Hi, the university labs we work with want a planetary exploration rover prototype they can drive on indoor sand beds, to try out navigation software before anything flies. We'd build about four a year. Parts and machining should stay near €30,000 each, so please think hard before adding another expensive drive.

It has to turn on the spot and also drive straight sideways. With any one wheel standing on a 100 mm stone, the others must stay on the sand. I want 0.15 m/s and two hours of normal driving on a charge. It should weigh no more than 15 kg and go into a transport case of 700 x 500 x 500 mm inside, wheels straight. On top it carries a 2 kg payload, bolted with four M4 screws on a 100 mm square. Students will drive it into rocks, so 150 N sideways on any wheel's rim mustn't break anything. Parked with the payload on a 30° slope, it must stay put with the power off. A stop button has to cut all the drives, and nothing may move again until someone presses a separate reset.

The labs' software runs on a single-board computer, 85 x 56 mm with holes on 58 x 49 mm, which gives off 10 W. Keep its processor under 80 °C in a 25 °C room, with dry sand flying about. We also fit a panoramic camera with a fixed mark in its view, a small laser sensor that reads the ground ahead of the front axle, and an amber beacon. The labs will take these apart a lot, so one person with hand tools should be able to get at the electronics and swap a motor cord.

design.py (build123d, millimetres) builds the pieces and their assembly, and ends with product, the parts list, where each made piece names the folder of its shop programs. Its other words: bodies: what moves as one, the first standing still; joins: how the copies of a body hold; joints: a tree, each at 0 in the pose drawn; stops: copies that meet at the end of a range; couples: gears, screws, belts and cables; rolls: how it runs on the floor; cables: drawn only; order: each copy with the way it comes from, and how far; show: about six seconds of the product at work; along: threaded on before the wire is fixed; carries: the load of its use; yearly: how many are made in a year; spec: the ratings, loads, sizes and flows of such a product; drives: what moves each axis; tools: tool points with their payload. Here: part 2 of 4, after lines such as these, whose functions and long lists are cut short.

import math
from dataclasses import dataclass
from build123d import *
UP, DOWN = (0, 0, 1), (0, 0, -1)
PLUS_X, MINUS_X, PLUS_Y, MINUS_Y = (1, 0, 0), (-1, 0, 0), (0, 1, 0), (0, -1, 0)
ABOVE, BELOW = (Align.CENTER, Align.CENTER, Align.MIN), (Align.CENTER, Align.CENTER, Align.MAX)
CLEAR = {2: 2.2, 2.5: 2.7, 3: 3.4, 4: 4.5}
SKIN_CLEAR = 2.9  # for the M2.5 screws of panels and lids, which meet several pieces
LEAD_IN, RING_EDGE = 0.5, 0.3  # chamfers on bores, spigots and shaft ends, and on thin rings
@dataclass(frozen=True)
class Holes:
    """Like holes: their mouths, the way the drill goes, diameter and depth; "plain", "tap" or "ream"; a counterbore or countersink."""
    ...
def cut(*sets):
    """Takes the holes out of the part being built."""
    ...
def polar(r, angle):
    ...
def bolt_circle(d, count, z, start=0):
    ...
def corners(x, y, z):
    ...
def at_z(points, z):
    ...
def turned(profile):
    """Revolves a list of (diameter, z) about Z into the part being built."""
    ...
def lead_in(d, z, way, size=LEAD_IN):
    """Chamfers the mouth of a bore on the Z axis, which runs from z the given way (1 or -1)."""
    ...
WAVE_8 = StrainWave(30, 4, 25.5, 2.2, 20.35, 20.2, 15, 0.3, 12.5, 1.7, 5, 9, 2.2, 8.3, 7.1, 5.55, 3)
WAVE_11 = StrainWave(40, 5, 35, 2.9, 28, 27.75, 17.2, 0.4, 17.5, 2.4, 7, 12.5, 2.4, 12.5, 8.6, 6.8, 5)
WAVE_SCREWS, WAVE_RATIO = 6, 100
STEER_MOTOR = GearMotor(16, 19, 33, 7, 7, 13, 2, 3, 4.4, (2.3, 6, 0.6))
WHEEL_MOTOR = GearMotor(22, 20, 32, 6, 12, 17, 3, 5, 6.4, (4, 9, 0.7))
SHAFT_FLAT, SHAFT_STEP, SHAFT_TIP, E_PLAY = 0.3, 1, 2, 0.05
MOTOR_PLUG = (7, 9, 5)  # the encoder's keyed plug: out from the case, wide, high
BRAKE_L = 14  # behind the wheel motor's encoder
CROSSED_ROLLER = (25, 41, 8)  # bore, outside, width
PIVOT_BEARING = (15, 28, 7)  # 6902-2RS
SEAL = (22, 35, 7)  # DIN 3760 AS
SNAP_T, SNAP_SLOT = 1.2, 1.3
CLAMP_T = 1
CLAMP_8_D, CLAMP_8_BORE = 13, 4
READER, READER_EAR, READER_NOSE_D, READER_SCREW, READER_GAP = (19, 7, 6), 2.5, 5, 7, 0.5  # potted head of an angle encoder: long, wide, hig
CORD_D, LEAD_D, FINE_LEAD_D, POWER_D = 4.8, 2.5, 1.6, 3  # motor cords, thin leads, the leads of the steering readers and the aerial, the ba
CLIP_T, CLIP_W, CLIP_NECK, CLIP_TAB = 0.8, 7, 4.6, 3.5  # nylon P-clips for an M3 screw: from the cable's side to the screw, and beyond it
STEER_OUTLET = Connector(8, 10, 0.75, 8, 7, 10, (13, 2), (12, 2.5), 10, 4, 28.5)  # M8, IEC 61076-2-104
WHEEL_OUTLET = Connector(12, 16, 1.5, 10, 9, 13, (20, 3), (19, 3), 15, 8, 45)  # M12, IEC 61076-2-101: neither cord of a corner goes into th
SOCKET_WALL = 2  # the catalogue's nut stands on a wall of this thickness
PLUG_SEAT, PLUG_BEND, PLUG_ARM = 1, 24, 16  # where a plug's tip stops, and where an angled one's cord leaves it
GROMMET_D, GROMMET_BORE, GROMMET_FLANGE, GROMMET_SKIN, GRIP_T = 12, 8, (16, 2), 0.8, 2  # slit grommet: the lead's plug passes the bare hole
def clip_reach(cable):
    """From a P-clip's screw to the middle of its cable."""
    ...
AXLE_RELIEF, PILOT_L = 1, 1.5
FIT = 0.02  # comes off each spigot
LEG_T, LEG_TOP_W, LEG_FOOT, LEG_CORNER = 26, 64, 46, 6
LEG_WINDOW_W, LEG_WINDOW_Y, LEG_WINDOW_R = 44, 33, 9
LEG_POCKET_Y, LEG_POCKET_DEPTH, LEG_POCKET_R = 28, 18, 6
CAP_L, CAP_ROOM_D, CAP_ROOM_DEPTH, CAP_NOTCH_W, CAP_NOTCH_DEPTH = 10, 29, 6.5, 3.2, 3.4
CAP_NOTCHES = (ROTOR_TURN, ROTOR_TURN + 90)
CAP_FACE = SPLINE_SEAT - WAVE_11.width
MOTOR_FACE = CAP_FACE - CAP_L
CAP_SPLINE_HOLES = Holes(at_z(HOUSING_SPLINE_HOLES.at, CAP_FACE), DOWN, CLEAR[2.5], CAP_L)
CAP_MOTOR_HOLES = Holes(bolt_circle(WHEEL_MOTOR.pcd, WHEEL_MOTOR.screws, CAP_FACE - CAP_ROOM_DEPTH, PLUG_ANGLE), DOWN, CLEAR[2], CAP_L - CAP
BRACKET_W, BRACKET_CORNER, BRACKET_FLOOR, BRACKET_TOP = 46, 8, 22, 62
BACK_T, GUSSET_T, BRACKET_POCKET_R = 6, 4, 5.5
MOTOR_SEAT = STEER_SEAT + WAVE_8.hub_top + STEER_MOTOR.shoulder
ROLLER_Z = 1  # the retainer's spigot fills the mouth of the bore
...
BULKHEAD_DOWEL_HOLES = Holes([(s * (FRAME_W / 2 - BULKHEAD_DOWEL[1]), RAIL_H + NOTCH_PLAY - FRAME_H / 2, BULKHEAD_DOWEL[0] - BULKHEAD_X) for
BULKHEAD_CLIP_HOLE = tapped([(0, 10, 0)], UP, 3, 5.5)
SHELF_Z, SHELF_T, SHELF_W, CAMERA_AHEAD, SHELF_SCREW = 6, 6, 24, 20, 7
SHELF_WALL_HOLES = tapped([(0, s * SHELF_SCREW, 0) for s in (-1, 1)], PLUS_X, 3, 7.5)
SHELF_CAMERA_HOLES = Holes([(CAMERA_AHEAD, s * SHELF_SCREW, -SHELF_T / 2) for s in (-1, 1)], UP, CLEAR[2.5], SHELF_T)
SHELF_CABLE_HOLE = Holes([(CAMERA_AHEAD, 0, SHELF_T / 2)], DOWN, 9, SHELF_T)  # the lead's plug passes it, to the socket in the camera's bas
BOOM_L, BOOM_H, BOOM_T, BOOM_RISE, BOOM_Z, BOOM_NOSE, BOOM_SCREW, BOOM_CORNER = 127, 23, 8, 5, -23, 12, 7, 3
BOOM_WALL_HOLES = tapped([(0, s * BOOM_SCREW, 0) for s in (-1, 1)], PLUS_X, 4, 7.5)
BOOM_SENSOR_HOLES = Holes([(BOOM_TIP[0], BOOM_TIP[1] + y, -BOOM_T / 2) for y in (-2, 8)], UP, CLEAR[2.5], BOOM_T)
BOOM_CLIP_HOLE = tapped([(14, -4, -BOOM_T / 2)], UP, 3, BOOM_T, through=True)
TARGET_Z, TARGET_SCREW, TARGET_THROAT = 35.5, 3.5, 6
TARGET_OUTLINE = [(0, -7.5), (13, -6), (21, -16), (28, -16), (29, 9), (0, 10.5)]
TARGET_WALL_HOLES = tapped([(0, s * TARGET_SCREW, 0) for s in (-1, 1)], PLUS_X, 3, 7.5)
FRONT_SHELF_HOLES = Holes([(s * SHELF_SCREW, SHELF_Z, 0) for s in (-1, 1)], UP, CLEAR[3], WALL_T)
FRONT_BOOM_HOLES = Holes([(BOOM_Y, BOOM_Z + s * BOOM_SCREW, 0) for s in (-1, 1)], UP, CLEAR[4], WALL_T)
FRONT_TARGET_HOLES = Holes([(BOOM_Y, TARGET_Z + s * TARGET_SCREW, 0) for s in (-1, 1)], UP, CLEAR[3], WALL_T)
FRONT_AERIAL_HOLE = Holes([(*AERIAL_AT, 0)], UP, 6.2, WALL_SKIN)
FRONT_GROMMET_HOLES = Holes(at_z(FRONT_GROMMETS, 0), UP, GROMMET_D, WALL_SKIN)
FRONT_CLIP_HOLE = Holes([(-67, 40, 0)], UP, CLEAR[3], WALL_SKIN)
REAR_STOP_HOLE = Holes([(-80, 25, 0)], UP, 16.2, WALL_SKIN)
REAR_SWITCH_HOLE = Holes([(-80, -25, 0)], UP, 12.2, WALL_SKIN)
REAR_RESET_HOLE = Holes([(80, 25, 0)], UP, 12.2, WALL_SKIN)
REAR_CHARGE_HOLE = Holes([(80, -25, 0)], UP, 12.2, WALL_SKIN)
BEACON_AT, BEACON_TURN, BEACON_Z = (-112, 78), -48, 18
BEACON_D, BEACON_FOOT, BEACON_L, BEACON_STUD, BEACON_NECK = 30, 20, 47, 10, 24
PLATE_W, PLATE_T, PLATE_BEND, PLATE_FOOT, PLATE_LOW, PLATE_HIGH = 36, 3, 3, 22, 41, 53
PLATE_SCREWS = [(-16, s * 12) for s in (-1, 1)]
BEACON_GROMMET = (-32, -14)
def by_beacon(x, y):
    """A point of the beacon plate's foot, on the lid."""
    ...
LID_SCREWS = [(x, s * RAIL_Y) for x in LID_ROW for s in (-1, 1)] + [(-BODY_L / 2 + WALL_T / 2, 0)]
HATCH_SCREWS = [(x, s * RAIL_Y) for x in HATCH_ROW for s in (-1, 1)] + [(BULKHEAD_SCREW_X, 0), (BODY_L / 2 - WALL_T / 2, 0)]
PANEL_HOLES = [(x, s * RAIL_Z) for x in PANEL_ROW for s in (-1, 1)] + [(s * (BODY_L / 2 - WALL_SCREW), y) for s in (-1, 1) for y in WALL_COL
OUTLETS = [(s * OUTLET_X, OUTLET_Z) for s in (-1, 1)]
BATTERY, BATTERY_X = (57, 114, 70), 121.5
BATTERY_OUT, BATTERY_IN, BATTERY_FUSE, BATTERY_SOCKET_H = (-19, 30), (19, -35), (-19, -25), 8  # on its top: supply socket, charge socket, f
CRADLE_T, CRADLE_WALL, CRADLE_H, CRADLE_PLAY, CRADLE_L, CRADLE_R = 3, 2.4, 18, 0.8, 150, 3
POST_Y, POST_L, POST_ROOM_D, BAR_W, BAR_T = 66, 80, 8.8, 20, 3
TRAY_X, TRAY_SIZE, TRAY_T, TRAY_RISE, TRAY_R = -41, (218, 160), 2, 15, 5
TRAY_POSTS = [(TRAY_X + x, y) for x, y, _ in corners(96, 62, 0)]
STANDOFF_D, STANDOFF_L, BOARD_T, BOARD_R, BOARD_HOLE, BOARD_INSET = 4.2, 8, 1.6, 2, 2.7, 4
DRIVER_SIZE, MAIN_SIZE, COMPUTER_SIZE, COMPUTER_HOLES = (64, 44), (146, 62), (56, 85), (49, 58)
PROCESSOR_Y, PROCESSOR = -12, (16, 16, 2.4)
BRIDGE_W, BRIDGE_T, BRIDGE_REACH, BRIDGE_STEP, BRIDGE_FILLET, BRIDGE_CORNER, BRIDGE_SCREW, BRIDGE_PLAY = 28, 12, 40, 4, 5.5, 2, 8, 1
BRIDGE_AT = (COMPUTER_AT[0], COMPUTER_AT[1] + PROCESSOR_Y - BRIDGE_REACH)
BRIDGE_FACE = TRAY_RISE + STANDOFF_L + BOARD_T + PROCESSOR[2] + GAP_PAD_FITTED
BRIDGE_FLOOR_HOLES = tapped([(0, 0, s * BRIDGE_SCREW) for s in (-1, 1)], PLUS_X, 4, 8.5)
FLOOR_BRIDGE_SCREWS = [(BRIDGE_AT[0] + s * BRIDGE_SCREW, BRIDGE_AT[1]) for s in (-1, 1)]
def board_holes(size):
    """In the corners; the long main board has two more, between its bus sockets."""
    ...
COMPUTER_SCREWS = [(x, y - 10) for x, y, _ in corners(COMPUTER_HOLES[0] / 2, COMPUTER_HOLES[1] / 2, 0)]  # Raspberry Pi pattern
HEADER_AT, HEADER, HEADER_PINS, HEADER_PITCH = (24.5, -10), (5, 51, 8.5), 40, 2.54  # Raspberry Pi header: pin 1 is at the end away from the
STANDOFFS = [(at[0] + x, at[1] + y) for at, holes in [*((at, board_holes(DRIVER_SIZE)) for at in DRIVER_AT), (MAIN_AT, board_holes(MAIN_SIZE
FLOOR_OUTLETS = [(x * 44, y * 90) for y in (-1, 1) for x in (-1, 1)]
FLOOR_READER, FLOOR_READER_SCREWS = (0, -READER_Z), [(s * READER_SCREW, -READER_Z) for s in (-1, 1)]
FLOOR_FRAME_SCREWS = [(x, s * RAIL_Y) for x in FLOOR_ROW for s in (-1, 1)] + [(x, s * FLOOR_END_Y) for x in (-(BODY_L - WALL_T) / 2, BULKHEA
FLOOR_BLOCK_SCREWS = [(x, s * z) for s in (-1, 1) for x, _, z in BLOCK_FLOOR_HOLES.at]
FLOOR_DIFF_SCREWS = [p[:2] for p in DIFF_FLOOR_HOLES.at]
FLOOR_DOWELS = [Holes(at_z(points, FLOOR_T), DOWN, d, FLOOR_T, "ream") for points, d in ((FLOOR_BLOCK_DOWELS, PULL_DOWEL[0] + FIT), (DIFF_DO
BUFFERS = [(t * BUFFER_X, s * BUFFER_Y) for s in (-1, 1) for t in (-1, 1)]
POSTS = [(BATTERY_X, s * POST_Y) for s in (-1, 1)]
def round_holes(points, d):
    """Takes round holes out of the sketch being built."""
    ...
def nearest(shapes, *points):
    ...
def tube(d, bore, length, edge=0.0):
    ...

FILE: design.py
CAP_OUTSIDE = [(WAVE_11.od - FIT - 2 * LEAD_IN, CAP_FACE), (WAVE_11.od - FIT, CAP_FACE - LEAD_IN), (WAVE_11.od - FIT, MOTOR_FACE)]
CAP_INSIDE = [(WHEEL_MOTOR.pilot + 2 * LEAD_IN, MOTOR_FACE), (WHEEL_MOTOR.pilot, MOTOR_FACE + LEAD_IN), (WHEEL_MOTOR.pilot, CAP_FACE - CAP_ROOM_DEPTH), (CAP_ROOM_D, CAP_FACE - CAP_ROOM_DEPTH), (CAP_ROOM_D, CAP_FACE)]


def make_motor_cap():
    with BuildPart() as cap:
        turned(CAP_OUTSIDE + CAP_INSIDE)
        with Locations(*[Location((*polar(WAVE_11.od / 2, turn), CAP_FACE), turn) for turn in CAP_NOTCHES]):  # the key reaches the wave generator's two set screws here
            Box(WAVE_11.od / 2, CAP_NOTCH_W, CAP_NOTCH_DEPTH, align=BELOW, mode=Mode.SUBTRACT)
        cut(CAP_SPLINE_HOLES, CAP_MOTOR_HOLES)
    return cap.part


def clamp_ring(d, bore, wave):
    with BuildPart() as ring:
        with BuildSketch():
            Circle(d / 2)
            round_holes([(0, 0)], bore)
            round_holes(bolt_circle(wave.boss_pcd, WAVE_SCREWS, 0), CLEAR[2])
        extrude(amount=CLAMP_T)
    return ring.part


def make_drive_clamp_ring():
    return clamp_ring(WAVE_11.boss_d, WAVE_11.bore, WAVE_11)


def leg_outline():
    with BuildSketch() as outline:
        Polygon((-LEG_FOOT / 2, -LEG_FOOT / 2), (LEG_FOOT / 2, -LEG_FOOT / 2), (LEG_TOP_W / 2, LEG_TOP), (-LEG_TOP_W / 2, LEG_TOP), align=None)
        fillet(outline.vertices().group_by(Axis.Y)[0], LEG_CORNER)
    return outline.sketch


def leg_window():
    """A vee with a round root, open to the top."""
    rise = LEG_TOP - LEG_WINDOW_Y - LEG_WINDOW_R
    lean = math.atan2(LEG_WINDOW_W / 2, rise) - math.asin(LEG_WINDOW_R / math.hypot(LEG_WINDOW_W / 2, rise))
    apex = LEG_WINDOW_Y + LEG_WINDOW_R - LEG_WINDOW_R / math.sin(lean)
    with BuildSketch() as window:
        Polygon((0, apex), (LEG_WINDOW_W / 2, LEG_TOP), (LEG_WINDOW_W / 2, LEG_TOP + LEG_T), (-LEG_WINDOW_W / 2, LEG_TOP + LEG_T), (-LEG_WINDOW_W / 2, LEG_TOP), align=None)
        fillet(window.vertices().sort_by(Axis.Y)[0], LEG_WINDOW_R)
    return window.sketch


def leg_pocket():
    with BuildSketch() as pocket:
        with Locations((0, LEG_POCKET_Y)):
            RectangleRounded(LEG_WINDOW_W, LEG_TOP + LEG_T - LEG_POCKET_Y, LEG_POCKET_R, align=(Align.CENTER, Align.MIN))
    return pocket.sketch


def make_leg():
    with BuildPart() as leg:
        extrude(leg_outline(), amount=LEG_T / 2, both=True)
        extrude(leg_window(), amount=LEG_T, both=True, mode=Mode.SUBTRACT)
        extrude(Plane.XY.offset(-LEG_T / 2) * leg_pocket(), amount=LEG_POCKET_DEPTH, mode=Mode.SUBTRACT)
        Hole(WAVE_11.od / 2)  # H7: housing, circular spline and motor cap line up in it
        lead_in(WAVE_11.od, LEG_T / 2, -1)
        lead_in(WAVE_11.od, -LEG_T / 2, 1)
        cut(LEG_FLANGE_HOLES, LEG_YOKE_HOLES, LEG_DOWEL_HOLES, LEG_CLIP_HOLE)
    return leg.part


# ================================================================ steering


def bracket_outline():
    """The outer corners are cut back, for the wheel to swing past."""
    with BuildSketch() as outline:
        Rectangle(BRACKET_W, BRACKET_W)
        chamfer(outline.vertices().group_by(Axis.Y)[0], BRACKET_CORNER)
    return outline.sketch


def bracket_pocket():
    with BuildSketch() as pocket:
        with Locations((0, BRACKET_W / 2 - BACK_T)):
            RectangleRounded(BRACKET_W - 2 * GUSSET_T, BRACKET_W + 3 * BACK_T, BRACKET_POCKET_R, align=(Align.CENTER, Align.MAX))
    return pocket.sketch


GUSSET_EDGE = [(BRACKET_W / 2 - BACK_T, BRACKET_TOP), (BRACKET_CORNER - BRACKET_W / 2, BRACKET_FLOOR)]  # y, z


def make_steering_bracket():
    with BuildPart() as bracket:
        extrude(bracket_outline(), amount=BRACKET_TOP)
        extrude(Plane.XY.offset(BRACKET_FLOOR) * bracket_pocket(), amount=BRACKET_TOP, mode=Mode.SUBTRACT)
        with BuildSketch(Plane.YZ):
            Polygon(GUSSET_EDGE[1], GUSSET_EDGE[0], (-BRACKET_W, BRACKET_TOP), (-BRACKET_W, BRACKET_FLOOR), align=None)
        extrude(amount=BRACKET_W, both=True, mode=Mode.SUBTRACT)
        for d, depth in BRACKET_BORES:
            Cylinder(d / 2, depth, align=ABOVE, mode=Mode.SUBTRACT)
        lead_in(CROSSED_ROLLER[1], 0, 1)
        lead_in(WAVE_8.od, BRACKET_BORES[1][1], 1)
        lead_in(GENERATOR_WAY, BRACKET_FLOOR, -1, RING_EDGE)
        with Locations(*BRACKET_BEAM_HOLES.places()):  # the spot faces run out into the pocket's corners
            Cylinder(BRACKET_SPOT[0] / 2, BRACKET_POCKET_R, align=ABOVE, mode=Mode.SUBTRACT)
        cut(BRACKET_BEAM_HOLES, BRACKET_DOWEL_HOLES, BRACKET_SPLINE_HOLES, BRACKET_MOUNT_HOLES, BRACKET_RETAINER_HOLES, BRACKET_CLIP_HOLE)
    return bracket.part


MOUNT_LOW, MOUNT_TOP = BRACKET_FLOOR - MOUNT_SPIGOT_L, BRACKET_FLOOR + MOUNT_T
MOUNT_OUTSIDE = [(GENERATOR_WAY - FIT - 2 * RING_EDGE, MOUNT_LOW), (GENERATOR_WAY - FIT, MOUNT_LOW + RING_EDGE), (GENERATOR_WAY - FIT, BRACKET_FLOOR), (MOUNT_D, BRACKET_FLOOR), (MOUNT_D, MOUNT_TOP),
                 (COLLAR_D, MOUNT_TOP), (COLLAR_D, MOTOR_SEAT)]
MOUNT_INSIDE = [(STEER_MOTOR.pilot + 2 * RING_EDGE, MOTOR_SEAT), (STEER_MOTOR.pilot, MOTOR_SEAT - RING_EDGE), (STEER_MOTOR.pilot, BRACKET_FLOOR), (MOUNT_ROOM_D, BRACKET_FLOOR), (MOUNT_ROOM_D, MOUNT_LOW)]


def make_motor_flange():
    with BuildPart() as flange:
        turned(MOUNT_OUTSIDE + MOUNT_INSIDE)
        cut(MOUNT_HOLES, MOUNT_MOTOR_HOLES)
    return flange.part


RETAINER_SPIGOT_D = CROSSED_ROLLER[1] - 2 * FIT


def make_bearing_retainer():
    with BuildPart() as retainer:
        extrude(Plane.XY.offset(RETAINER_LOW) * bracket_outline(), amount=RETAINER_HOLES.depth)
        turned([(0, -CLAMP_GAP), (RETAINER_SPIGOT_D, -CLAMP_GAP), (RETAINER_SPIGOT_D, ROLLER_Z - RING_EDGE), (RETAINER_SPIGOT_D - 2 * RING_EDGE, ROLLER_Z), (0, ROLLER_Z)])
        Hole(RETAINER_BORE / 2)
        cut(RETAINER_HOLES, RETAINER_NOSE_HOLE, RETAINER_READER_HOLES)
    return retainer.part


SPIGOT_OUTSIDE = [(SPINDLE_WAY, SPIGOT_FOOT), (SPIGOT_D - 2 * LEAD_IN, SPIGOT_FOOT), (SPIGOT_D, SPIGOT_FOOT + LEAD_IN), (SPIGOT_D, ROLLER_TOP), (SPIGOT_FLANGE_D, ROLLER_TOP), (SPIGOT_FLANGE_D, SPIGOT_RIM)]
SPIGOT_INSIDE = [(SPIGOT_ROOM_D + 2 * LEAD_IN, SPIGOT_RIM), (SPIGOT_ROOM_D, SPIGOT_RIM - LEAD_IN), (SPIGOT_ROOM_D, CUP_SEAT - SPIGOT_RELIEF), (SPINDLE_BORE + 2 * RING_EDGE, CUP_SEAT - SPIGOT_RELIEF),
                 (SPINDLE_BORE, CUP_SEAT - SPIGOT_RELIEF - RING_EDGE), (SPINDLE_BORE, LEDGE_Z), (SPINDLE_WAY, LEDGE_Z)]


def make_steering_hub():  # hollow round the flexspline; its flange and the yoke's boss clamp the bearing's inner ring
    with BuildPart() as hub:
        turned(SPIGOT_OUTSIDE + SPIGOT_INSIDE)
        cut(SPIGOT_YOKE_HOLES, SPIGOT_DOWEL_HOLES)
    return hub.part


HEAD_D, HEAD_Z = SPINDLE_BORE - 2 * FIT, LEDGE_Z + WASHER_T
SPINDLE_STEM = [(SPINDLE_M - 2 * LEAD_IN, SPINDLE_END), (SPINDLE_M, SPINDLE_END + LEAD_IN), (SPINDLE_M, SQUARE_END), (SPINDLE_D - 2 * RING_EDGE, SQUARE_END), (SPINDLE_D, SQUARE_END + RING_EDGE), (SPINDLE_D, HEAD_Z), (HEAD_D, HEAD_Z)]
SPINDLE_TOP = [(WAVE_8.bore - FIT - 2 * RING_EDGE, CUP_SEAT + PILOT_L), (WAVE_8.bore - FIT, CUP_SEAT + PILOT_L - RING_EDGE), (WAVE_8.bore - FIT, CUP_SEAT), (WAVE_8.boss_d, CUP_SEAT), (HEAD_D, CUP_SEAT - LEAD_IN)]


def make_clutch_spindle():  # its head carries the flexspline and is centred in the hub; its square turns the plate
    with BuildPart() as spindle:
        turned([(0, SPINDLE_END), *SPINDLE_STEM, *SPINDLE_TOP[::-1], (0, CUP_SEAT + PILOT_L)])
        with BuildSketch(Plane.XY.offset(SQUARE_TOP)):
            Circle(SPINDLE_D)
            Rectangle(SPINDLE_SQUARE, SPINDLE_SQUARE, mode=Mode.SUBTRACT)
        extrude(amount=SQUARE_END - SQUARE_TOP, mode=Mode.SUBTRACT)
        cut(SPINDLE_CUP_HOLES)
    return spindle.part


def make_clutch_washer():
    return tube(WASHER_D, SPINDLE_WAY, WASHER_T)


def plate_square():
    with BuildSketch() as square:
        RectangleRounded(PLATE_SQUARE, PLATE_SQUARE, CLUTCH_PLATE_R)
    return square.sketch


def make_clutch_plate():
    with BuildPart() as plate:
        Cylinder(LINING_D / 2, CLUTCH_PLATE_T, align=ABOVE)
        extrude(plate_square(), amount=CLUTCH_PLATE_T, mode=Mode.SUBTRACT)
    return plate.part


def yoke_outline():
    """A plate for the leg, with a round waist under the felt and a tab for the stop pins."""
    with BuildSketch() as outline:
        RectangleRounded(LEG_TOP_W, LEG_T, YOKE_CORNER)
        Circle(YOKE_WAIST_D / 2)
        RectangleRounded(2 * (STEER_PIN_AT[0] + YOKE_TAB_EDGE), YOKE_TAB_EDGE - STEER_PIN_AT[1], YOKE_TAB_EDGE, align=(Align.CENTER, Align.MAX))
        fillet(outline.vertices().filter_by(lambda v: abs(v.X) < YOKE_WAIST_D / 2 and abs(abs(v.Y) - LEG_T / 2) < 0.01), YOKE_WAIST_R)
    return outline.sketch


YOKE_PROFILE = [(CROSSED_ROLLER[0], YOKE_TOP), (MAGNET_D, YOKE_TOP), (MAGNET_D, MAGNET_Z), (YOKE_BOSS_D, MAGNET_Z), (YOKE_BOSS_D, ROLLER_Z - RING_EDGE), (YOKE_BOSS_D - 2 * RING_EDGE, ROLLER_Z),
                (CROSSED_ROLLER[0] + 2 * LEAD_IN, ROLLER_Z), (CROSSED_ROLLER[0], ROLLER_Z - LEAD_IN)]


def make_steering_yoke():
    with BuildPart() as yoke:
        extrude(Plane.XY.offset(YOKE_TOP) * yoke_outline(), amount=-YOKE_T)
        turned(YOKE_PROFILE)  # the boss round the hub's foot
        with Locations((0, 0, LINING_Z)):  # the recess centres the clutch's lining
            Cylinder(LINING_RECESS_D / 2, LINING_RECESS, align=BELOW, mode=Mode.SUBTRACT)
        cut(YOKE_SPINDLE_HOLE, YOKE_HUB_HOLES, YOKE_DRIVE_HOLES, YOKE_PIN_HOLES, YOKE_LEG_HOLES, YOKE_DOWEL_HOLES)
    return yoke.part


def make_felt_ring():  # drawn as cut; the retainer squeezes it by a quarter
    return tube(FELT_D, FELT_BORE, FELT_T)


def make_steering_clamp_ring():
    return clamp_ring(CLAMP_8_D, CLAMP_8_BORE, WAVE_8)


# ================================================================ rockers and differential


def make_beam():
    with BuildPart() as beam:
        with BuildSketch(Plane.XY.offset(BEAM_IN)):
            RectangleRounded(BEAM_L, BEAM_H, BEAM_CORNER)
            round_holes([(x, 0) for x in BEAM_HOLE_X], BEAM_HOLE_D)
        extrude(amount=BEAM_T)
        with Locations((0, 0, BEAM_IN + BEAM_WEB_T)):
            Cylinder(BEAM_RECESS_D / 2, BEAM_T, align=ABOVE, mode=Mode.SUBTRACT)
        cut(BEAM_PILOT, BEAM_SHAFT_HOLES, BEAM_DRIVE_HOLES, BEAM_BRACKET_HOLES, BEAM_DOWEL_HOLES, BEAM_STOP_HOLES, BEAM_TOP_HOLES, BEAM_UNDER_HOLES)
        lead_in(BEAM_PILOT_D, BEAM_IN, 1)
    return beam.part


SHAFT_FLANGE = BEAM_IN - SHAFT_FLANGE_T
SHAFT_PROFILE = [(0, GEAR_FRONT), (GEAR_BORE - FIT - 2 * LEAD_IN, GEAR_FRONT), (GEAR_BORE - FIT, GEAR_FRONT + LEAD_IN), (GEAR_BORE - FIT, GEAR_END), (PIVOT_BEARING[0] - 2 * LEAD_IN, GEAR_END),
                 (PIVOT_BEARING[0], GEAR_END + LEAD_IN), (PIVOT_BEARING[0], PIVOT_SNAP), (SHAFT_SHOULDER_D, PIVOT_SNAP),
                 (SHAFT_SHOULDER_D, SHAFT_FLANGE), (SHAFT_FLANGE_D, SHAFT_FLANGE), (SHAFT_FLANGE_D, BEAM_IN), (BEAM_PILOT_D - FIT, BEAM_IN), (BEAM_PILOT_D - FIT, BEAM_IN + SHAFT_PILOT_L - LEAD_IN),
                 (BEAM_PILOT_D - FIT - 2 * LEAD_IN, BEAM_IN + SHAFT_PILOT_L), (0, BEAM_IN + SHAFT_PILOT_L)]
SHAFT_HOLLOW = Holes([(0, 0, BEAM_IN + SHAFT_PILOT_L)], DOWN, SHAFT_BORE, SHAFT_BORE_DEPTH, through=False)
KEY_SEAT = Plane((0, GEAR_BORE / 2 - KEY_DEPTH, KEY_Z), x_dir=UP, z_dir=PLUS_Y)


def make_half_shaft():
    with BuildPart() as shaft:
        turned(SHAFT_PROFILE)
        with BuildSketch(Plane.XY.offset(PIVOT_INNER)):
            Circle(PIVOT_BEARING[0])
            Circle(SHAFT_GROOVE_D / 2, mode=Mode.SUBTRACT)
        extrude(amount=-SHAFT_SLOT, mode=Mode.SUBTRACT)
        with BuildSketch(KEY_SEAT):
            SlotOverall(KEY_L, KEY_W)
        extrude(amount=KEY_W, mode=Mode.SUBTRACT)
        cut(SHAFT_HOLLOW, SHAFT_BEAM_HOLES, SHAFT_DOWEL_HOLES)
    return shaft.part

def block_outline():
    lean = math.atan2(BLOCK_W / 2, UNDER_FLOOR) - math.asin(BLOCK_R / math.hypot(BLOCK_W / 2, UNDER_FLOOR))
    with BuildSketch() as outline:
        Polygon((0, -BLOCK_R / math.sin(lean)), (BLOCK_W / 2, UNDER_FLOOR), (-BLOCK_W / 2, UNDER_FLOOR), align=None)
        fillet(outline.vertices().sort_by(Axis.Y)[0], BLOCK_R)
    return outline.sketch


def make_pivot_block():
    with BuildPart() as block:
        extrude(Plane.XY.offset(BLOCK_IN) * block_outline(), amount=BLOCK_OUT - BLOCK_IN)
        for d, z, length in ((BLOCK_LIP_D, BLOCK_IN, BLOCK_OUT), (PIVOT_BEARING[1], PIVOT_INNER, BLOCK_OUT), (BLOCK_GROOVE_D, PIVOT_SNAP, SNAP_SLOT)):
            with Locations((0, 0, z)):
                Cylinder(d / 2, length, align=ABOVE, mode=Mode.SUBTRACT)
        lead_in(PIVOT_BEARING[1], BLOCK_OUT, -1)
        lead_in(BLOCK_LIP_D, BLOCK_IN, 1)
        cut(BLOCK_FLOOR_HOLES, BLOCK_DOWEL_HOLES, BLOCK_NOSE_HOLE, BLOCK_READER_HOLES)
    return block.part


def make_pivot_spacer():
    return tube(PIVOT_SPACER_D, PIVOT_SPACER_BORE, PIVOT_SPACER_L, RING_EDGE)


TUBE_START, TUBE_END, TUBE_SPIGOT_D = DIFF_W / 2 - TUBE_HEAD_T, BLOCK_IN + TUBE_SPIGOT_L, BLOCK_LIP_D - 2 * FIT
TUBE_OUTSIDE = [(TUBE_SPIGOT_D - 2 * LEAD_IN, TUBE_END), (TUBE_SPIGOT_D, TUBE_END - LEAD_IN), (TUBE_SPIGOT_D, BLOCK_IN), (TUBE_D, BLOCK_IN), (TUBE_D, DIFF_W / 2), (TUBE_HEAD_D, DIFF_W / 2),
                (TUBE_HEAD_D, TUBE_START + RING_EDGE), (TUBE_HEAD_D - 2 * RING_EDGE, TUBE_START)]


def make_axle_tube():
    with BuildPart() as axle_tube:
        turned(TUBE_OUTSIDE + [(TUBE_BORE, TUBE_START), (TUBE_BORE, TUBE_END)])
        with BuildSketch(Plane.XY.offset(O_RING_Z)):
            Circle(TUBE_HEAD_D)
            Circle(O_GROOVE_D / 2, mode=Mode.SUBTRACT)
        extrude(amount=O_SLOT / 2, both=True, mode=Mode.SUBTRACT)
    return axle_tube.part


DIFF_WINDOWS = [Holes([(0, s * DIFF_W / 2, 0)], (0, -s, 0), DIFF_WINDOW_D, 2 * DIFF_WALL, countersink=DIFF_WINDOW_D + 2 * LEAD_IN) for s in (-1, 1)]


def make_differential_housing():
    with BuildPart() as housing:
        with BuildSketch(Plane.XY.offset(-DIFF_DEPTH)):
            RectangleRounded(DIFF_W, DIFF_W, DIFF_R)
            RectangleRounded(DIFF_ROOM, DIFF_ROOM, DIFF_ROOM_R, mode=Mode.SUBTRACT)
        extrude(amount=DIFF_DEPTH + UNDER_FLOOR)
        chamfer(housing.faces().sort_by(Axis.Z)[0].inner_wires()[0].edges(), DIFF_MOUTH)
        cut(DIFF_FLOOR_HOLES, DIFF_DOWEL_HOLES, DIFF_COVER_HOLES, *DIFF_WINDOWS, *DIFF_PIN_HOLES)
    return housing.part


def make_differential_cover():
    with BuildPart() as cover:
        with BuildSketch():
            RectangleRounded(DIFF_W, DIFF_W, DIFF_R)
            round_holes(DIFF_COVER_HOLES.at, CLEAR[3])
        extrude(amount=COVER_T)
    return cover.part


def make_cross_pin():
    with BuildPart() as pin:
        Cylinder(CROSS_PIN_D / 2, CROSS_PIN_L)
        chamfer(pin.edges().filter_by(GeomType.CIRCLE), RING_EDGE)
        cut(*CROSS_PIN_HOLES)
    return pin.part


# ================================================================ body


def make_floor():
    with BuildPart() as floor:
        with BuildSketch():
            RectangleRounded(BODY_L, FRAME_W, FLOOR_CORNER)
            round_holes(FLOOR_FRAME_SCREWS + TRAY_POSTS, CLEAR[3])
            round_holes(FLOOR_BLOCK_SCREWS + FLOOR_DIFF_SCREWS + FLOOR_BRIDGE_SCREWS + BUFFERS + POSTS, CLEAR[4])
            round_holes(FLOOR_OUTLETS, WHEEL_OUTLET.hole)
            round_holes([FLOOR_READER], READER_NOSE_D + 0.5)
            round_holes(FLOOR_READER_SCREWS, CLEAR[2.5])
        extrude(amount=FLOOR_T)
        cut(*FLOOR_DOWELS)
    return floor.part


def make_cross_rail():
    with BuildPart() as bar:
        Box(*CROSS_RAIL, align=ABOVE)
        cut(CROSS_RAIL_HOLES, CROSS_RAIL_DOWEL_HOLES)
    return bar.part


def rail(*holes):
    """y runs inward from the outer face; turned over, it serves either side."""
    with BuildPart() as bar:
        Box(RAIL_L, RAIL_W, RAIL_H, align=(Align.CENTER, Align.MIN, Align.CENTER))
        cut(RAIL_SIDE_HOLES, *RAIL_END_HOLES, *RAIL_DOWEL_HOLES, *holes)
    return bar.part


def make_top_rail():
    return rail(TOP_RAIL_HOLES)


def make_bottom_rail():
    return rail(BOTTOM_RAIL_HOLES, RAIL_BUFFER_HOLES, RAIL_BULKHEAD_HOLE)


def wall_pockets(rib):
    """rib: the width of the level rib between the rows."""
    high = (FRAME_H - 2 * RAIL_H + rib) / POCKET_GRID[1] - rib
    with BuildSketch(Plane.XY.offset(WALL_SKIN)) as pockets:
        with GridLocations(POCKET_W + RIB_T, high + rib, *POCKET_GRID):
            RectangleRounded(POCKET_W, high, POCKET_R)
    return pockets.sketch


def end_wall(rib, *holes):
    pockets = wall_pockets(rib)
    with BuildPart() as wall:
        Box(FRAME_W, FRAME_H, WALL_T, align=ABOVE)
        extrude(pockets, amount=WALL_T, mode=Mode.SUBTRACT)
        cut(WALL_RAIL_HOLES, WALL_DOWEL_HOLES, *WALL_SIDE_HOLES, WALL_TOP_HOLE, WALL_FLOOR_HOLES, *holes)
    return wall.part


FRONT_WALL_HOLES = (FRONT_SHELF_HOLES, FRONT_BOOM_HOLES, FRONT_TARGET_HOLES, FRONT_AERIAL_HOLE, FRONT_GROMMET_HOLES, FRONT_CLIP_HOLE)
REAR_WALL_HOLES = (REAR_STOP_HOLE, REAR_SWITCH_HOLE, REAR_RESET_HOLE, REAR_CHARGE_HOLE)


def make_front_wall():
    return end_wall(SHELF_RIB_T, *FRONT_WALL_HOLES)


def make_rear_wall():
    return end_wall(RIB_T, *REAR_WALL_HOLES)


NOTCH = (FRAME_W / 2 - RAIL_W - NOTCH_PLAY, FRAME_H / 2 - RAIL_H - NOTCH_PLAY)
BULKHEAD_RELIEFS = Holes(corners(*NOTCH, BULKHEAD_T), DOWN, NOTCH_RELIEF_D, BULKHEAD_T)


def bulkhead_outline():
    with BuildSketch() as outline:
        Rectangle(FRAME_W, 2 * NOTCH[1])
        Rectangle(2 * NOTCH[0], FRAME_H)
    return outline.sketch


def bulkhead_windows():
    with BuildSketch() as windows:
        with GridLocations(2 * BULKHEAD_WINDOW_X, 0, 2, 1):
            RectangleRounded(*BULKHEAD_WINDOW)
    return windows.sketch


def make_bulkhead():
    with BuildPart() as bulkhead:
        extrude(bulkhead_outline(), amount=BULKHEAD_T)
        extrude(bulkhead_windows(), amount=BULKHEAD_T, mode=Mode.SUBTRACT)
        chamfer([edge for face in bulkhead.faces().filter_by(Axis.Z) for window in face.inner_wires() for edge in window.edges()], WINDOW_EDGE)
        cut(BULKHEAD_RELIEFS, *BULKHEAD_SIDE_HOLES, BULKHEAD_TOP_HOLE, BULKHEAD_FLOOR_HOLES, BULKHEAD_DOWEL_HOLES, BULKHEAD_CLIP_HOLE)
    return bulkhead.part


def make_side_panel():
    with BuildPart() as panel:
        with BuildSketch():
            RectangleRounded(BODY_L - 2 * PANEL_MARGIN, FRAME_H - 2 * PANEL_MARGIN, SHEET_CORNER)
            round_holes(PANEL_HOLES, SKIN_CLEAR)
            round_holes(OUTLETS, STEER_OUTLET.hole)
        extrude(amount=PANEL_T)
    return panel.part


LID_PAYLOAD_HOLES = Holes(at_z(PAYLOAD_NUTS, LID_T), DOWN, CLINCH[0], LID_T)


def make_lid():
    with BuildPart() as lid:
        with BuildSketch():
            with Locations((-BODY_L / 2, 0)):
                RectangleRounded(BODY_L / 2 + SEAM_X, FRAME_W, SHEET_CORNER, align=(Align.MIN, Align.CENTER))
            round_holes(LID_SCREWS, SKIN_CLEAR)
            round_holes([by_beacon(*p) for p in PLATE_SCREWS], CLEAR[3])
            round_holes([by_beacon(*BEACON_GROMMET)], GROMMET_D)
        extrude(amount=LID_T)
        cut(LID_PAYLOAD_HOLES)
    return lid.part


def make_hatch():
    with BuildPart() as hatch:
        with BuildSketch():
            with Locations((BODY_L / 2, 0)):
                RectangleRounded(BODY_L / 2 - SEAM_X - SEAM_GAP, FRAME_W, SHEET_CORNER, align=(Align.MAX, Align.CENTER))
            round_holes(HATCH_SCREWS, SKIN_CLEAR)
        extrude(amount=LID_T)
    return hatch.part


TRAY_STANDOFF_HOLES = Holes(at_z(STANDOFFS, TRAY_T), DOWN, STANDOFF_D, TRAY_T)  # for self-clinching standoffs


def make_tray():
    with BuildPart() as tray:
        with BuildSketch():
            with Locations((TRAY_X, 0)):
                RectangleRounded(*TRAY_SIZE, TRAY_R)
            with Locations(BRIDGE_AT):
                RectangleRounded(BRIDGE_W + 2 * BRIDGE_PLAY, BRIDGE_T + 2 * BRIDGE_PLAY, BRIDGE_PLAY, mode=Mode.SUBTRACT)
            round_holes(TRAY_POSTS, CLEAR[3])
        extrude(amount=TRAY_T)
        cut(TRAY_STANDOFF_HOLES)
    return tray.part


def bridge_outline():
    """A leg, and an arm that steps down to the processor."""
    under, side, near, far = BRIDGE_FACE + BRIDGE_STEP, BRIDGE_T / 2, BRIDGE_REACH - PROCESSOR[1] / 2, BRIDGE_REACH + PROCESSOR[1] / 2
    top, throat = [(under + BRIDGE_T, -side), (under + BRIDGE_T, far)], [(under, near - BRIDGE_STEP), (under, side)]
    with BuildSketch() as outline:
        Polygon((0, -side), *top, (BRIDGE_FACE, far), (BRIDGE_FACE, near), *throat, (0, side), align=None)
        fillet(nearest(outline.vertices(), *throat), BRIDGE_FILLET)
        fillet(nearest(outline.vertices(), *top), BRIDGE_CORNER)
    return outline.sketch


def make_heat_bridge():
    with BuildPart() as bridge:
        extrude(bridge_outline(), amount=BRIDGE_W / 2, both=True)
        cut(BRIDGE_FLOOR_HOLES)
    return bridge.part


def make_battery_cradle():
    room = (BATTERY[0] + 2 * CRADLE_PLAY, BATTERY[1] + 2 * CRADLE_PLAY)
    with BuildPart() as cradle:
        with BuildSketch():
            RectangleRounded(room[0] + 2 * CRADLE_WALL, CRADLE_L, CRADLE_R)
            round_holes([(0, s * POST_Y) for s in (-1, 1)], POST_ROOM_D)  # the posts stand on the floor, so no screw clamps plastic
        extrude(amount=CRADLE_T)
        with BuildSketch(Plane.XY.offset(CRADLE_T)):
            RectangleRounded(room[0] + 2 * CRADLE_WALL, room[1] + 2 * CRADLE_WALL, CRADLE_R)
            RectangleRounded(*room, 1, mode=Mode.SUBTRACT)
        extrude(amount=CRADLE_H - CRADLE_T)
        chamfer(cradle.faces().sort_by(Axis.Z)[-1].inner_wires()[0].edges(), 0.9)
    return cradle.part


def make_battery_bar():
    with BuildPart() as bar:
        with BuildSketch():
            RectangleRounded(BAR_W, CRADLE_L, CRADLE_R)
            round_holes([(0, s * POST_Y) for s in (-1, 1)], CLEAR[4])
        extrude(amount=BAR_T)
    return bar.part


def bare_board(size):
    with BuildPart() as board:
        with BuildSketch():
            RectangleRounded(*size, BOARD_R)
            round_holes(board_holes(size), BOARD_HOLE)
        extrude(amount=BOARD_T)
    return board.part


def make_driver_board():
    return bare_board(DRIVER_SIZE)


def make_main_board():
    return bare_board(MAIN_SIZE)


def shelf_outline():
    with BuildSketch() as outline:
        Rectangle(CAMERA_AHEAD, SHELF_W, align=(Align.MIN, Align.CENTER))
        with Locations((CAMERA_AHEAD, 0)):
            Circle(SHELF_W / 2)
    return outline.sketch


def make_camera_shelf():
    with BuildPart() as shelf:
        extrude(shelf_outline(), amount=SHELF_T / 2, both=True)
        cut(SHELF_WALL_HOLES, SHELF_CAMERA_HOLES, SHELF_CABLE_HOLE)
    return shelf.part


def boom_outline():
    slope = math.tan(math.radians(BOOM_RISE))
    edge = lambda x, y: (x, y + x * slope)
    with BuildSketch() as outline:
        Polygon(edge(0, -BOOM_H / 2), edge(BOOM_L - 2 * BOOM_NOSE, -BOOM_H / 2), edge(BOOM_L + BOOM_CORNER, -BOOM_H / 6), edge(BOOM_L - BOOM_NOSE, BOOM_H / 2), edge(0, BOOM_H / 2), align=None)
        fillet(outline.vertices().filter_by(lambda v: v.X > 0), BOOM_CORNER)
    return outline.sketch


def make_boom():
    with BuildPart() as boom:
        extrude(boom_outline(), amount=BOOM_T / 2, both=True)
        cut(BOOM_WALL_HOLES, BOOM_SENSOR_HOLES, BOOM_CLIP_HOLE)
    return boom.part


def target_outline():
    with BuildSketch() as outline:
        Polygon(*TARGET_OUTLINE, align=None)
        fillet(nearest(outline.vertices(), TARGET_OUTLINE[1]), TARGET_THROAT)
        fillet(nearest(outline.vertices(), *TARGET_OUTLINE[2:5]), BOOM_CORNER)
    return outline.sketch


def make_camera_target():
    with BuildPart() as target:
        extrude(target_outline(), amount=BOOM_T / 2, both=True)
        cut(TARGET_WALL_HOLES)
    return target.part


def make_beacon_plate():
    """An angle: the foot lies on z = 0 toward -X, the upright's outer face on x = 0."""
    with BuildPart() as plate:
        with BuildSketch(Plane.XZ) as section:
            Polygon((0, 0), (0, PLATE_HIGH), (-PLATE_T, PLATE_HIGH), (-PLATE_T, PLATE_T), (-PLATE_FOOT, PLATE_T), (-PLATE_FOOT, 0), align=None)
            fillet(nearest(section.vertices(), (0, 0)), PLATE_BEND + PLATE_T)
            fillet(nearest(section.vertices(), (-PLATE_T, PLATE_T)), PLATE_BEND)
        extrude(amount=PLATE_W / 2, both=True)
        with BuildSketch(Plane.YZ):
            Polygon((-PLATE_W / 2, PLATE_LOW), (PLATE_W / 2, PLATE_HIGH), (-PLATE_W / 2, PLATE_HIGH), align=None)
            with Locations((0, BEACON_Z)):
                Circle(BEACON_STUD / 2 + 0.1)
        extrude(amount=-PLATE_T, mode=Mode.SUBTRACT)
        cut(Holes(at_z(PLATE_SCREWS, PLATE_T), DOWN, CLEAR[3], PLATE_T))
    return plate.part


# ================================================================ bought parts

CAP_HEAD = {2: (3.8, 1.5), 2.5: (4.5, 2), 3: (5.5, 2.5), 4: (7, 3)}  # ISO 4762: head, key
BUTTON_HEAD = {2.5: (4.7, 1.4, 1.5), 3: (5.7, 1.65, 2), 4: (7.6, 2.2, 2.5)}  # ISO 7380: head, height, key


def socket(z, key, depth):
    with BuildSketch(Plane.XY.offset(z)) as hexagon:
        RegularPolygon(key / 2, 6, major_radius=False)
    extrude(hexagon.sketch, amount=-depth, mode=Mode.SUBTRACT)


def cap_screw(m, length):
    d, key = CAP_HEAD[m]
    with BuildPart() as screw:
        turned([(0, -length), (0.76 * m, -length), (m, 0.12 * m - length), (m, 0), (d, 0), (d, 0.9 * m), (0.9 * d, m), (0, m)])
        socket(m, key, 0.55 * m)
    return screw.part


def button_screw(m, length):
    d, high, key = BUTTON_HEAD[m]
    with BuildPart() as screw:
        turned([(0, -length), (0.76 * m, -length), (m, 0.12 * m - length), (m, 0), (d, 0), (d, 0.15 * high), (0.8 * d, 0.62 * high), (0.45 * d, high), (0, high)])
        socket(high, key, 0.6 * high)
    return screw.part


def sunk_screw(m, length):
    with BuildPart() as screw:
        turned([(0, -length), (0.8 * m, -length), (m, 0.1 * m - length), (m, -0.62 * m), (2.24 * m, 0), (0, 0)])
        socket(0, BUTTON_HEAD[m][2], 0.44 * m)
    return screw.part


def set_screw(m, length):
    with BuildPart() as screw:
        turned([(0, -length), (0.76 * m, -length), (m, 0.12 * m - length), (m, 0), (0, 0)])
        socket(0, 0.48 * m, 0.39 * length)
    return screw.part


def shoulder_screw():
    """The shoulder's end is z = 0."""
    d, length, m, thread, head, high = PIN_SCREW
    with BuildPart() as screw:
        turned([(0, -thread), (0.8 * m, -thread), (m, 0.1 * m - thread), (m, -2), (m - 1, -2), (m - 1, 0), (d - FIT, 0), (d - FIT, length), (head, length), (head, length + high - 0.4), (head - 0.8, length + high), (0, length + high)])
        socket(length + high, 2.5, 2)
    return screw.part


def clinch_nut():
    """Its flange stands on z = 0, its shank in the sheet below.  The barrel is closed, so that neither a screw nor sand gets into the body."""
    (shank, length, d, high), (barrel, end) = CLINCH, CLINCH_BARREL
    return revolved([(0, CLINCH_THREAD - length), (4, CLINCH_THREAD - length), (4, -length), (shank, -length), (shank, 0), (d, 0), (d, high), (barrel, high), (barrel, end), (0, end)])


def dowel(d, length, *thread):
    with BuildPart() as pin:
        Cylinder(d / 2, length, align=ABOVE)
        chamfer(pin.edges().filter_by(GeomType.CIRCLE), d / 10)
        cut(*thread)
    return pin.part


def hexagon(across, m, length):
    """A nut or a spacer, tapped right through."""
    with BuildPart() as nut:
        Cylinder(0.59 * across, length, align=ABOVE)
        chamfer(nut.edges().filter_by(GeomType.CIRCLE), 0.08 * across)
        with BuildSketch():
            RegularPolygon(across / 2, 6, major_radius=False, rotation=30)
            Circle(m / 2, mode=Mode.SUBTRACT)
        extrude(amount=length, mode=Mode.INTERSECT)
    return nut.part


def lock_nut():
    """ISO 10511 M3."""
    with BuildPart() as nut:
        turned([(3, 2.4), (5.2, 2.4), (5.2, 3.6), (4.4, 4), (3, 4)])
        add(hexagon(5.5, 3, 2.4))
    return nut.part


def ball_bearing(size):
    """Inner and outer ring."""
    bore, d, width = size
    race = bore + 0.32 * (d - bore)
    return tube(race, bore, width), tube(d, race + 0.5, width, 0.3)


def crossed_roller():
    """Inner ring with its row of rollers, and split outer ring."""
    bore, d, width = CROSSED_ROLLER
    pitch, h, c = 32.7, 2.1, width / 2
    with BuildPart() as inner:
        turned([(bore + 0.8, 0), (pitch - 0.5, 0), (pitch - 0.5, c - h), (pitch, c - h), (pitch + 2 * h, c), (pitch, c + h), (pitch - 0.5, c + h), (pitch - 0.5, width), (bore + 0.8, width), (bore, width - 0.4), (bore, 0.4)])
    with BuildPart() as outer:
        turned([(pitch + 0.5, 0), (d - 0.8, 0), (d, 0.4), (d, width - 0.4), (d - 0.8, width), (pitch + 0.5, width), (pitch + 0.5, c + h), (pitch + 0.5 + 2 * h, c), (pitch + 0.5, c - h)])
    return inner.part, outer.part


def strain_wave(w):
    """Circular spline, flexspline and wave generator; the fine teeth, the ellipse and the Oldham coupling inside the generator's hub are drawn as plain round faces"""
    with BuildPart() as spline:
        add(tube(w.od, w.teeth_d, w.width, 0.3))
        cut(Holes(bolt_circle(w.pcd, WAVE_SCREWS, 0), UP, w.hole, w.width))
    low, inside = -w.cup_length, w.cup_d - 2 * w.wall
    with BuildPart() as cup:
        turned([(w.bore, low), (w.boss_d, low), (w.boss_d, low + 0.15), (w.cup_d - 2, low + 0.15), (w.cup_d, low + 1.15), (w.cup_d, w.width), (inside, w.width), (inside, low + 1.3),
                (w.cup_d - 2.4, low + 0.15 + w.wall), (w.boss_d, low + 0.15 + w.wall), (w.boss_d, low + w.boss_t), (w.bore, low + w.boss_t)])
        cut(Holes(bolt_circle(w.boss_pcd, WAVE_SCREWS, low), UP, w.boss_hole, w.boss_t))
    plug, top = inside - 0.15, w.width - 0.3
    with BuildPart() as wave:
        turned([(w.shaft, 0), (plug, 0), (plug, top), (plug - 1.6, top), (plug - 1.6, top - 1), (plug - 4, top - 1), (plug - 4, top), (w.hub_d, top), (w.hub_d, w.hub_top), (w.shaft, w.hub_top)])
        cut(Holes([(0, -w.hub_d / 2, w.set_z)], PLUS_Y, 2, w.hub_d / 2), Holes([(w.hub_d / 2, 0, w.set_z)], MINUS_X, 2, w.hub_d / 2))
    return spline.part, cup.part, wave.part


def gear_motor(m, wave):
    """Case and output shaft; the shaft's flat faces -Y, the plug +X.  The wave generator sits between the shaft's shoulder and its groove."""
    step, groove, end = m.shaft + SHAFT_STEP, -m.shoulder - wave.hub_top, -m.shoulder - wave.hub_top - SHAFT_TIP
    with BuildPart() as case:
        turned([(step + 0.1, -1.5), (m.pilot - FIT, -1.5), (m.pilot - FIT, 0), (m.d, 0), (m.d, m.head - 0.6), (m.d - 1, m.head - 0.6), (m.d - 1, m.head + 0.6), (m.d, m.head + 0.6), (m.d, m.head + m.motor),
                (m.d - 0.6, m.head + m.motor), (m.d - 0.6, m.length - 0.6), (m.d - 1.8, m.length), (0, m.length), (0, 6.1), (step + 0.1, 6.1)])
        with Locations((0, 0, m.length - 0.6)):
            Box(m.d / 2 + MOTOR_PLUG[0], *MOTOR_PLUG[1:], align=(Align.MIN, Align.CENTER, Align.MAX))
        cut(Holes(bolt_circle(m.pcd, m.screws, 0), UP, 2, 4.5))
    seat, flank = m.shaft - 0.01, groove - m.clip[2] - E_PLAY
    with BuildPart() as shaft:
        turned([(0, end), (seat - 2 * RING_EDGE, end), (seat, end + RING_EDGE), (seat, flank), (m.clip[0], flank), (m.clip[0], groove), (seat, groove), (seat, -m.shoulder), (step, -m.shoulder), (step, 6), (0, 6)])
        with Locations((0, SHAFT_FLAT - m.shaft, -m.shoulder)):
            Box(m.shaft, m.shaft, -end, align=BELOW, mode=Mode.SUBTRACT)
    return case.part, shaft.part


def wheel_brake():
    """It closes by its springs, and is wired to the motor's plug."""
    d, z = WHEEL_MOTOR.d, WHEEL_MOTOR.length
    return revolved([(0, z), (d - 1.8, z), (d, z + 0.9), (d, z + BRAKE_L - 0.6), (d - 1.2, z + BRAKE_L), (0, z + BRAKE_L)])


def mitre_gear(keyed):
    """The pitch cone's apex is the origin; the teeth follow the involute of the back cone."""
    r = GEAR_MODULE * GEAR_TEETH / 2
    cone, lean = r * math.sqrt(2), math.sqrt(0.5)
    toe = 1 - GEAR_FACE / cone
    heel = lambda h: ((r + h * lean) * 2, r - h * lean)
    involute = lambda a: math.tan(a) - a
    pressure = math.radians(20)

    def flank(h):
        half = (math.pi * GEAR_MODULE / 2 + GEAR_BACKLASH) / (2 * cone) - involute(pressure) + involute(math.acos(cone * math.cos(pressure) / (cone + h)))
        return (cone + h) * math.sin(half), (cone + h) * math.cos(half) - cone

    side = [flank(h * GEAR_MODULE) for h in (-1.25, 0, 1.2)]
    sections = []
    for k in (toe - 0.05, 1.05):
        with BuildSketch(Plane((k * r, 0, k * r), x_dir=MINUS_Y, z_dir=(1, 0, 1))) as gap:
            with BuildLine():
                right, left = ([(s * k * x, k * y) for x, y in side] for s in (1, -1))
                ThreePointArc(*right), ThreePointArc(*left), Line(right[0], left[0]), Line(right[2], left[2])
            make_face()
        sections.append(gap.sketch.face())
    with BuildPart() as valley:
        loft(sections, ruled=True)
    with BuildPart() as gear:
        tip, root = heel(GEAR_MODULE), heel(-1.4 * GEAR_MODULE)
        turned([(GEAR_BORE, GEAR_FRONT), (2 * (2 * toe * r - GEAR_FRONT), GEAR_FRONT), (toe * tip[0], toe * tip[1]), tip, (2 * (2 * r - GEAR_BACK), GEAR_BACK), (GEAR_HUB_D, GEAR_BACK), (GEAR_HUB_D, GEAR_END), (GEAR_BORE, GEAR_END)])
        lead_in(GEAR_BORE, GEAR_FRONT, 1, RING_EDGE)
        lead_in(GEAR_BORE, GEAR_END, -1, RING_EDGE)
        with PolarLocations(0, GEAR_TEETH, 180 / GEAR_TEETH * keyed):
            add(valley.part, mode=Mode.SUBTRACT)
        if keyed:
            Box(KEY_W + FIT, GEAR_BORE / 2 + KEY_HUB_DEPTH, GEAR_END, align=(Align.CENTER, Align.MIN, Align.MIN), mode=Mode.SUBTRACT)
            cut(Holes([(0, -GEAR_HUB_D / 2, GEAR_SET_Z)], PLUS_Y, 4, GEAR_HUB_D / 2))
    return gear.part


def split_ring(bore, d, t, gap):
    with BuildPart() as ring:
        with BuildSketch():
            Circle(d / 2)
            Circle(bore / 2, mode=Mode.SUBTRACT)
            Rectangle(gap, d, align=(Align.CENTER, Align.MAX), mode=Mode.SUBTRACT)
        extrude(amount=t)
    return ring.part


def e_clip(m):
    """DIN 6799, for a motor's shaft."""
    groove, d, t = m.clip
    return split_ring(groove, d, t, 0.84 * groove)


def disc_spring():
    """As fitted, with its outer edge on z = 0."""
    d, bore, t = DISC_SPRING
    return revolved([(d, 0), (d, t), (bore, DISC_FITTED), (bore, DISC_FITTED - t)])


def o_ring():
    with BuildPart() as ring:
        Torus(sum(O_RING) / 2, O_RING[1] / 2)
    return ring.part


def pinion_bush():
    bore, d, length, flange, t = BUSH
    with BuildPart() as bush:
        turned([(bore, t - length), (d, t - length), (d, 0), (flange, 0), (flange, t), (bore, t)])
        rims = bush.edges().filter_by(GeomType.CIRCLE).group_by(Axis.Z)
        chamfer(rims[0] + rims[-1], 0.4)
    return bush.part

def v_ring():
    """It is stretched over the shaft, and its lip, drawn free, presses on z = 0."""
    bore, lip = SHAFT_FLANGE_D - 0.5, V_RING_FITTED - V_RING_FREE
    return revolved([(bore, 2), (V_RING_D - 2, lip), (V_RING_D, lip), (V_RING_D, 0.7), (bore + 5, 2.4), (V_RING_D, 2.7), (V_RING_D - 2.5, V_RING_FITTED), (bore, V_RING_FITTED)])


def buffer():
    """Plate with its stud, and polyurethane."""
    return (revolved([(0, -1.5), (BUFFER_D - 2, -1.5), (BUFFER_D - 2, 0), (4, 0), (4, BUFFER_STUD), (0, BUFFER_STUD)]),
            revolved([(0, -1.5), (BUFFER_D - 2, -1.5), (BUFFER_D - 2, 0), (BUFFER_D, 0), (BUFFER_D, -BUFFER_H), (0, -BUFFER_H)]))


def revolved(profile):
    with BuildPart() as part:
        turned(profile)
    return part.part


def shaft_seal():
    """Its rubber case is sold 0.2 over the bore; the dust lip is at z = 0, and the sprung lip presses on the shaft."""
    bore, d, w = SEAL[0], SEAL[1] + 0.2, SEAL[2]
    return revolved([(d - 1.1, 0), (d, 0.7), (d, 6.3), (d - 1.1, w), (d - 3.8, w), (d - 4.4, 2), (bore + 4.2, 2), (bore + 3.5, 3), (bore + 5.4, 4.6), (bore + 5, 6.2), (bore + 3.2, 6.7), (bore - 0.4, 5),
                     (bore + 2.9, 2), (bore + 2.9, 1.3), (bore, 0.7), (bore, 0.3), (bore + 3.1, 0)])


def grommet():
    """The wall's outer face is z = 0."""
    d, lip = GROMMET_FLANGE
    with BuildPart() as ring:
        with Locations((0, 0, lip / 2), (0, 0, -GRIP_T - lip / 2)):
            Cylinder(d / 2, lip)
        fillet(ring.edges().filter_by(GeomType.CIRCLE), 0.4 * lip)
        Cylinder(GROMMET_D / 2, GRIP_T, align=BELOW)
        with Locations((0, 0, lip - GROMMET_SKIN)):
            Cylinder(GROMMET_BORE / 2, 2 * lip + GRIP_T, align=BELOW, mode=Mode.SUBTRACT)
        Hole(LEAD_D / 2)
        Box(0.1, d, 4 * d, align=(Align.CENTER, Align.MAX, Align.CENTER), mode=Mode.SUBTRACT)
    return ring.part


def motor_socket(c):
    """Socket and nut; the wall's back is z = 0, and the plug comes from +Z."""
    (d, t), cups = c.flange, 0.6 * c.thread
    with BuildPart() as shell:
        turned([(0, -c.tail), (cups, -c.tail), (cups, -c.body), (c.thread, -c.body), (c.thread, -t), (d, -t), (d, 0), (c.thread, 0), (c.thread, c.front), (c.m, c.front), (c.m, PLUG_SEAT), (0, PLUG_SEAT)])
    with BuildPart() as nut:
        with BuildSketch(Plane.XY.offset(SOCKET_WALL)):
            RegularPolygon(c.nut[0] / 2, 6, major_radius=False)
            Circle(c.thread / 2 + 0.04, mode=Mode.SUBTRACT)
        extrude(amount=c.nut[1])
    return shell.part, nut.part


def cord_plug(c, angled):
    """As it sits in its socket: coupling ring and moulded body; an angled one's cord leaves along +X."""
    neck, body = c.front + c.ring, c.plug_d - 0.5
    ring = [(0, PLUG_SEAT), (c.m, PLUG_SEAT), (c.m, c.front), (c.plug_d, c.front), (c.plug_d, neck), (body - 1, neck), (body - 1, neck + 0.5), (body, neck + 0.5)]
    with BuildPart() as plug:
        if angled:
            turned(ring + [(body, c.plug_l - 1), (body - 2, c.plug_l), (0, c.plug_l)])
            with Locations(Location((0, 0, PLUG_BEND), (0, 90, 0))):
                Cone(4.2, CORD_D / 2 + 0.8, PLUG_ARM, align=ABOVE)
        else:
            turned(ring + [(body, c.plug_l - 13), (CORD_D + 1.6, c.plug_l), (0, c.plug_l)])
    return plug.part


def soft_pad(*size):
    """As sold; it sticks to what lies above z = 0."""
    with BuildPart() as pad:
        Box(*size, align=BELOW)
    return pad.part


def key():
    with BuildPart() as bar:
        with BuildSketch():
            SlotOverall(KEY_L, KEY_W)
        extrude(amount=KEY_W)
    return bar.part


def p_clip(cable):
    """The screw is at the origin, the cable runs along Y at -X."""
    r, reach = cable / 2 + 0.1, clip_reach(cable)
    with BuildPart() as clip:
        with BuildSketch(Plane.XZ):
            with Locations((-reach, r + CLIP_T)):
                Circle(r + CLIP_T)
            with Locations((-reach, 0)):
                Rectangle(reach + CLIP_TAB, 2 * CLIP_T, align=(Align.MIN, Align.MIN))
            round_holes([(-reach, r + CLIP_T)], 2 * r)
        extrude(amount=CLIP_W / 2, both=True)
        Hole(CLEAR[3] / 2)
    return clip.part


def angle_reader(nose):
    """A potted head that seats on z = 0, with its sensor in the nose's end."""
    with BuildPart() as reader:
        with BuildSketch():
            RectangleRounded(*READER[:2], 2)
            round_holes([(s * READER_SCREW, 0) for s in (-1, 1)], CLEAR[2])
        extrude(amount=READER_EAR)
        Box(READER[1] + 2, *READER[1:], align=ABOVE)
        turned([(0, -nose), (READER_NOSE_D - 1, -nose), (READER_NOSE_D - 0.05, LEAD_IN - nose), (READER_NOSE_D - 0.05, 0), (0, 0)])
    return reader.part


def battery():
    with BuildPart() as pack:
        Box(*BATTERY, align=ABOVE)
        fillet(pack.edges().filter_by(Axis.Z), 6)
        for place, size in ((BATTERY_OUT, (9, 16)), (BATTERY_IN, (6, 11)), (BATTERY_FUSE, (8, 18))):  # XT60 socket, XT30 socket, holder of a mini blade fuse
            with Locations((*place, BATTERY[2])):
                Box(*size, BATTERY_SOCKET_H, align=ABOVE)
    return pack.part


def computer():
    with BuildPart() as unit:
        with BuildSketch():
            RectangleRounded(*COMPUTER_SIZE, 3)
            round_holes(COMPUTER_SCREWS, BOARD_HOLE)
        extrude(amount=BOARD_T)
        for x, y, size in ((-19, 33, (14, 17, 16)), (-1, 33, (14, 17, 16)), (18, 33, (16, 21, 14)), (*HEADER_AT, HEADER), (0, PROCESSOR_Y, PROCESSOR), (-20, -25, (4, 4, 3))):  # USB, network, header, processor, aerial socket
            with Locations((x, y, BOARD_T)):
                Box(*size, align=ABOVE)
    return unit.part


def stop_button():
    """Body, head, nut and contacts; the collar sits on the panel at z = 0."""
    with BuildPart() as contacts:
        with Locations((0, 0, -9.5)):
            Box(20, 20, 18.5, align=BELOW)
        with Locations((0, 0, -28)), GridLocations(8.8, 13.3, 2, 2):
            Box(2.8, 0.5, 6, align=BELOW)
    with BuildPart() as nut:
        with BuildSketch(Plane.XY.offset(-WALL_SKIN)):
            Circle(10)
            round_holes(bolt_circle(20, 12, 0), 2)
            round_holes([(0, 0)], 16)
        extrude(amount=-4)
    return (revolved([(0, -9.5), (16, -9.5), (16, 0), (20, 0), (20, 4), (18, 5), (13.4, 5), (13.4, 0), (0, 0)]),
            revolved([(0, 4.2), (13.1, 4.2), (13.1, 13), (28, 13), (30, 14), (30, 20), (26, 25), (16, 27), (0, 27)]), nut.part, contacts.part)


def main_switch():
    """Case with its bush and lever, and nut; the case sits behind the panel at z = 0."""
    with BuildPart() as switch:
        Box(17.5, 29, 20, align=BELOW)
        Cylinder(6, 12, align=ABOVE)
        with Locations(Location((0, 0, 8), (-7, 0, 0))):
            Cone(2, 3, 21, align=ABOVE)
        with Locations((0, -9.5, -20), (0, 0, -20)):
            Box(6.3, 0.8, 8, align=BELOW)
    return switch.part, hexagon(14, 12, 3)


def reset_button():
    """Barrel with its flush button, and nut; the head sits on the panel at z = 0."""
    with BuildPart() as button:
        turned([(0, -18), (10.5, -18), (10.5, -12), (12, -12), (12, 0), (14, 0), (14, 1), (13, 1.5), (9, 1.5), (9, 1.8), (0, 1.8)])
        with Locations((-2.5, 0, -18), (2.5, 0, -18)):
            Box(0.5, 2.8, 5, align=BELOW)
    return button.part, hexagon(14, 12, 3)


def charge_socket():
    """Body, nut and dust cap, whose rubber plug is 0.2 over the bore; the flange sits on the panel at z = 0."""
    with BuildPart() as body:
        turned([(0, -14), (12, -14), (12, 0), (13.8, 0), (13.8, 2), (6.3, 2), (6.3, -8), (2.45, -8), (2.45, -1), (0, -1)])
        with Locations((0, 0, -14), (0, -4, -14)):
            Box(2.2, 0.4, 4.5, align=BELOW)
    return body.part, hexagon(14, 12, 4.3), revolved([(0, -0.8), (6, -0.8), (6.5, -0.4), (6.5, 2), (13.8, 2), (13.8, 3.5), (12, 4.5), (0, 4.5)])
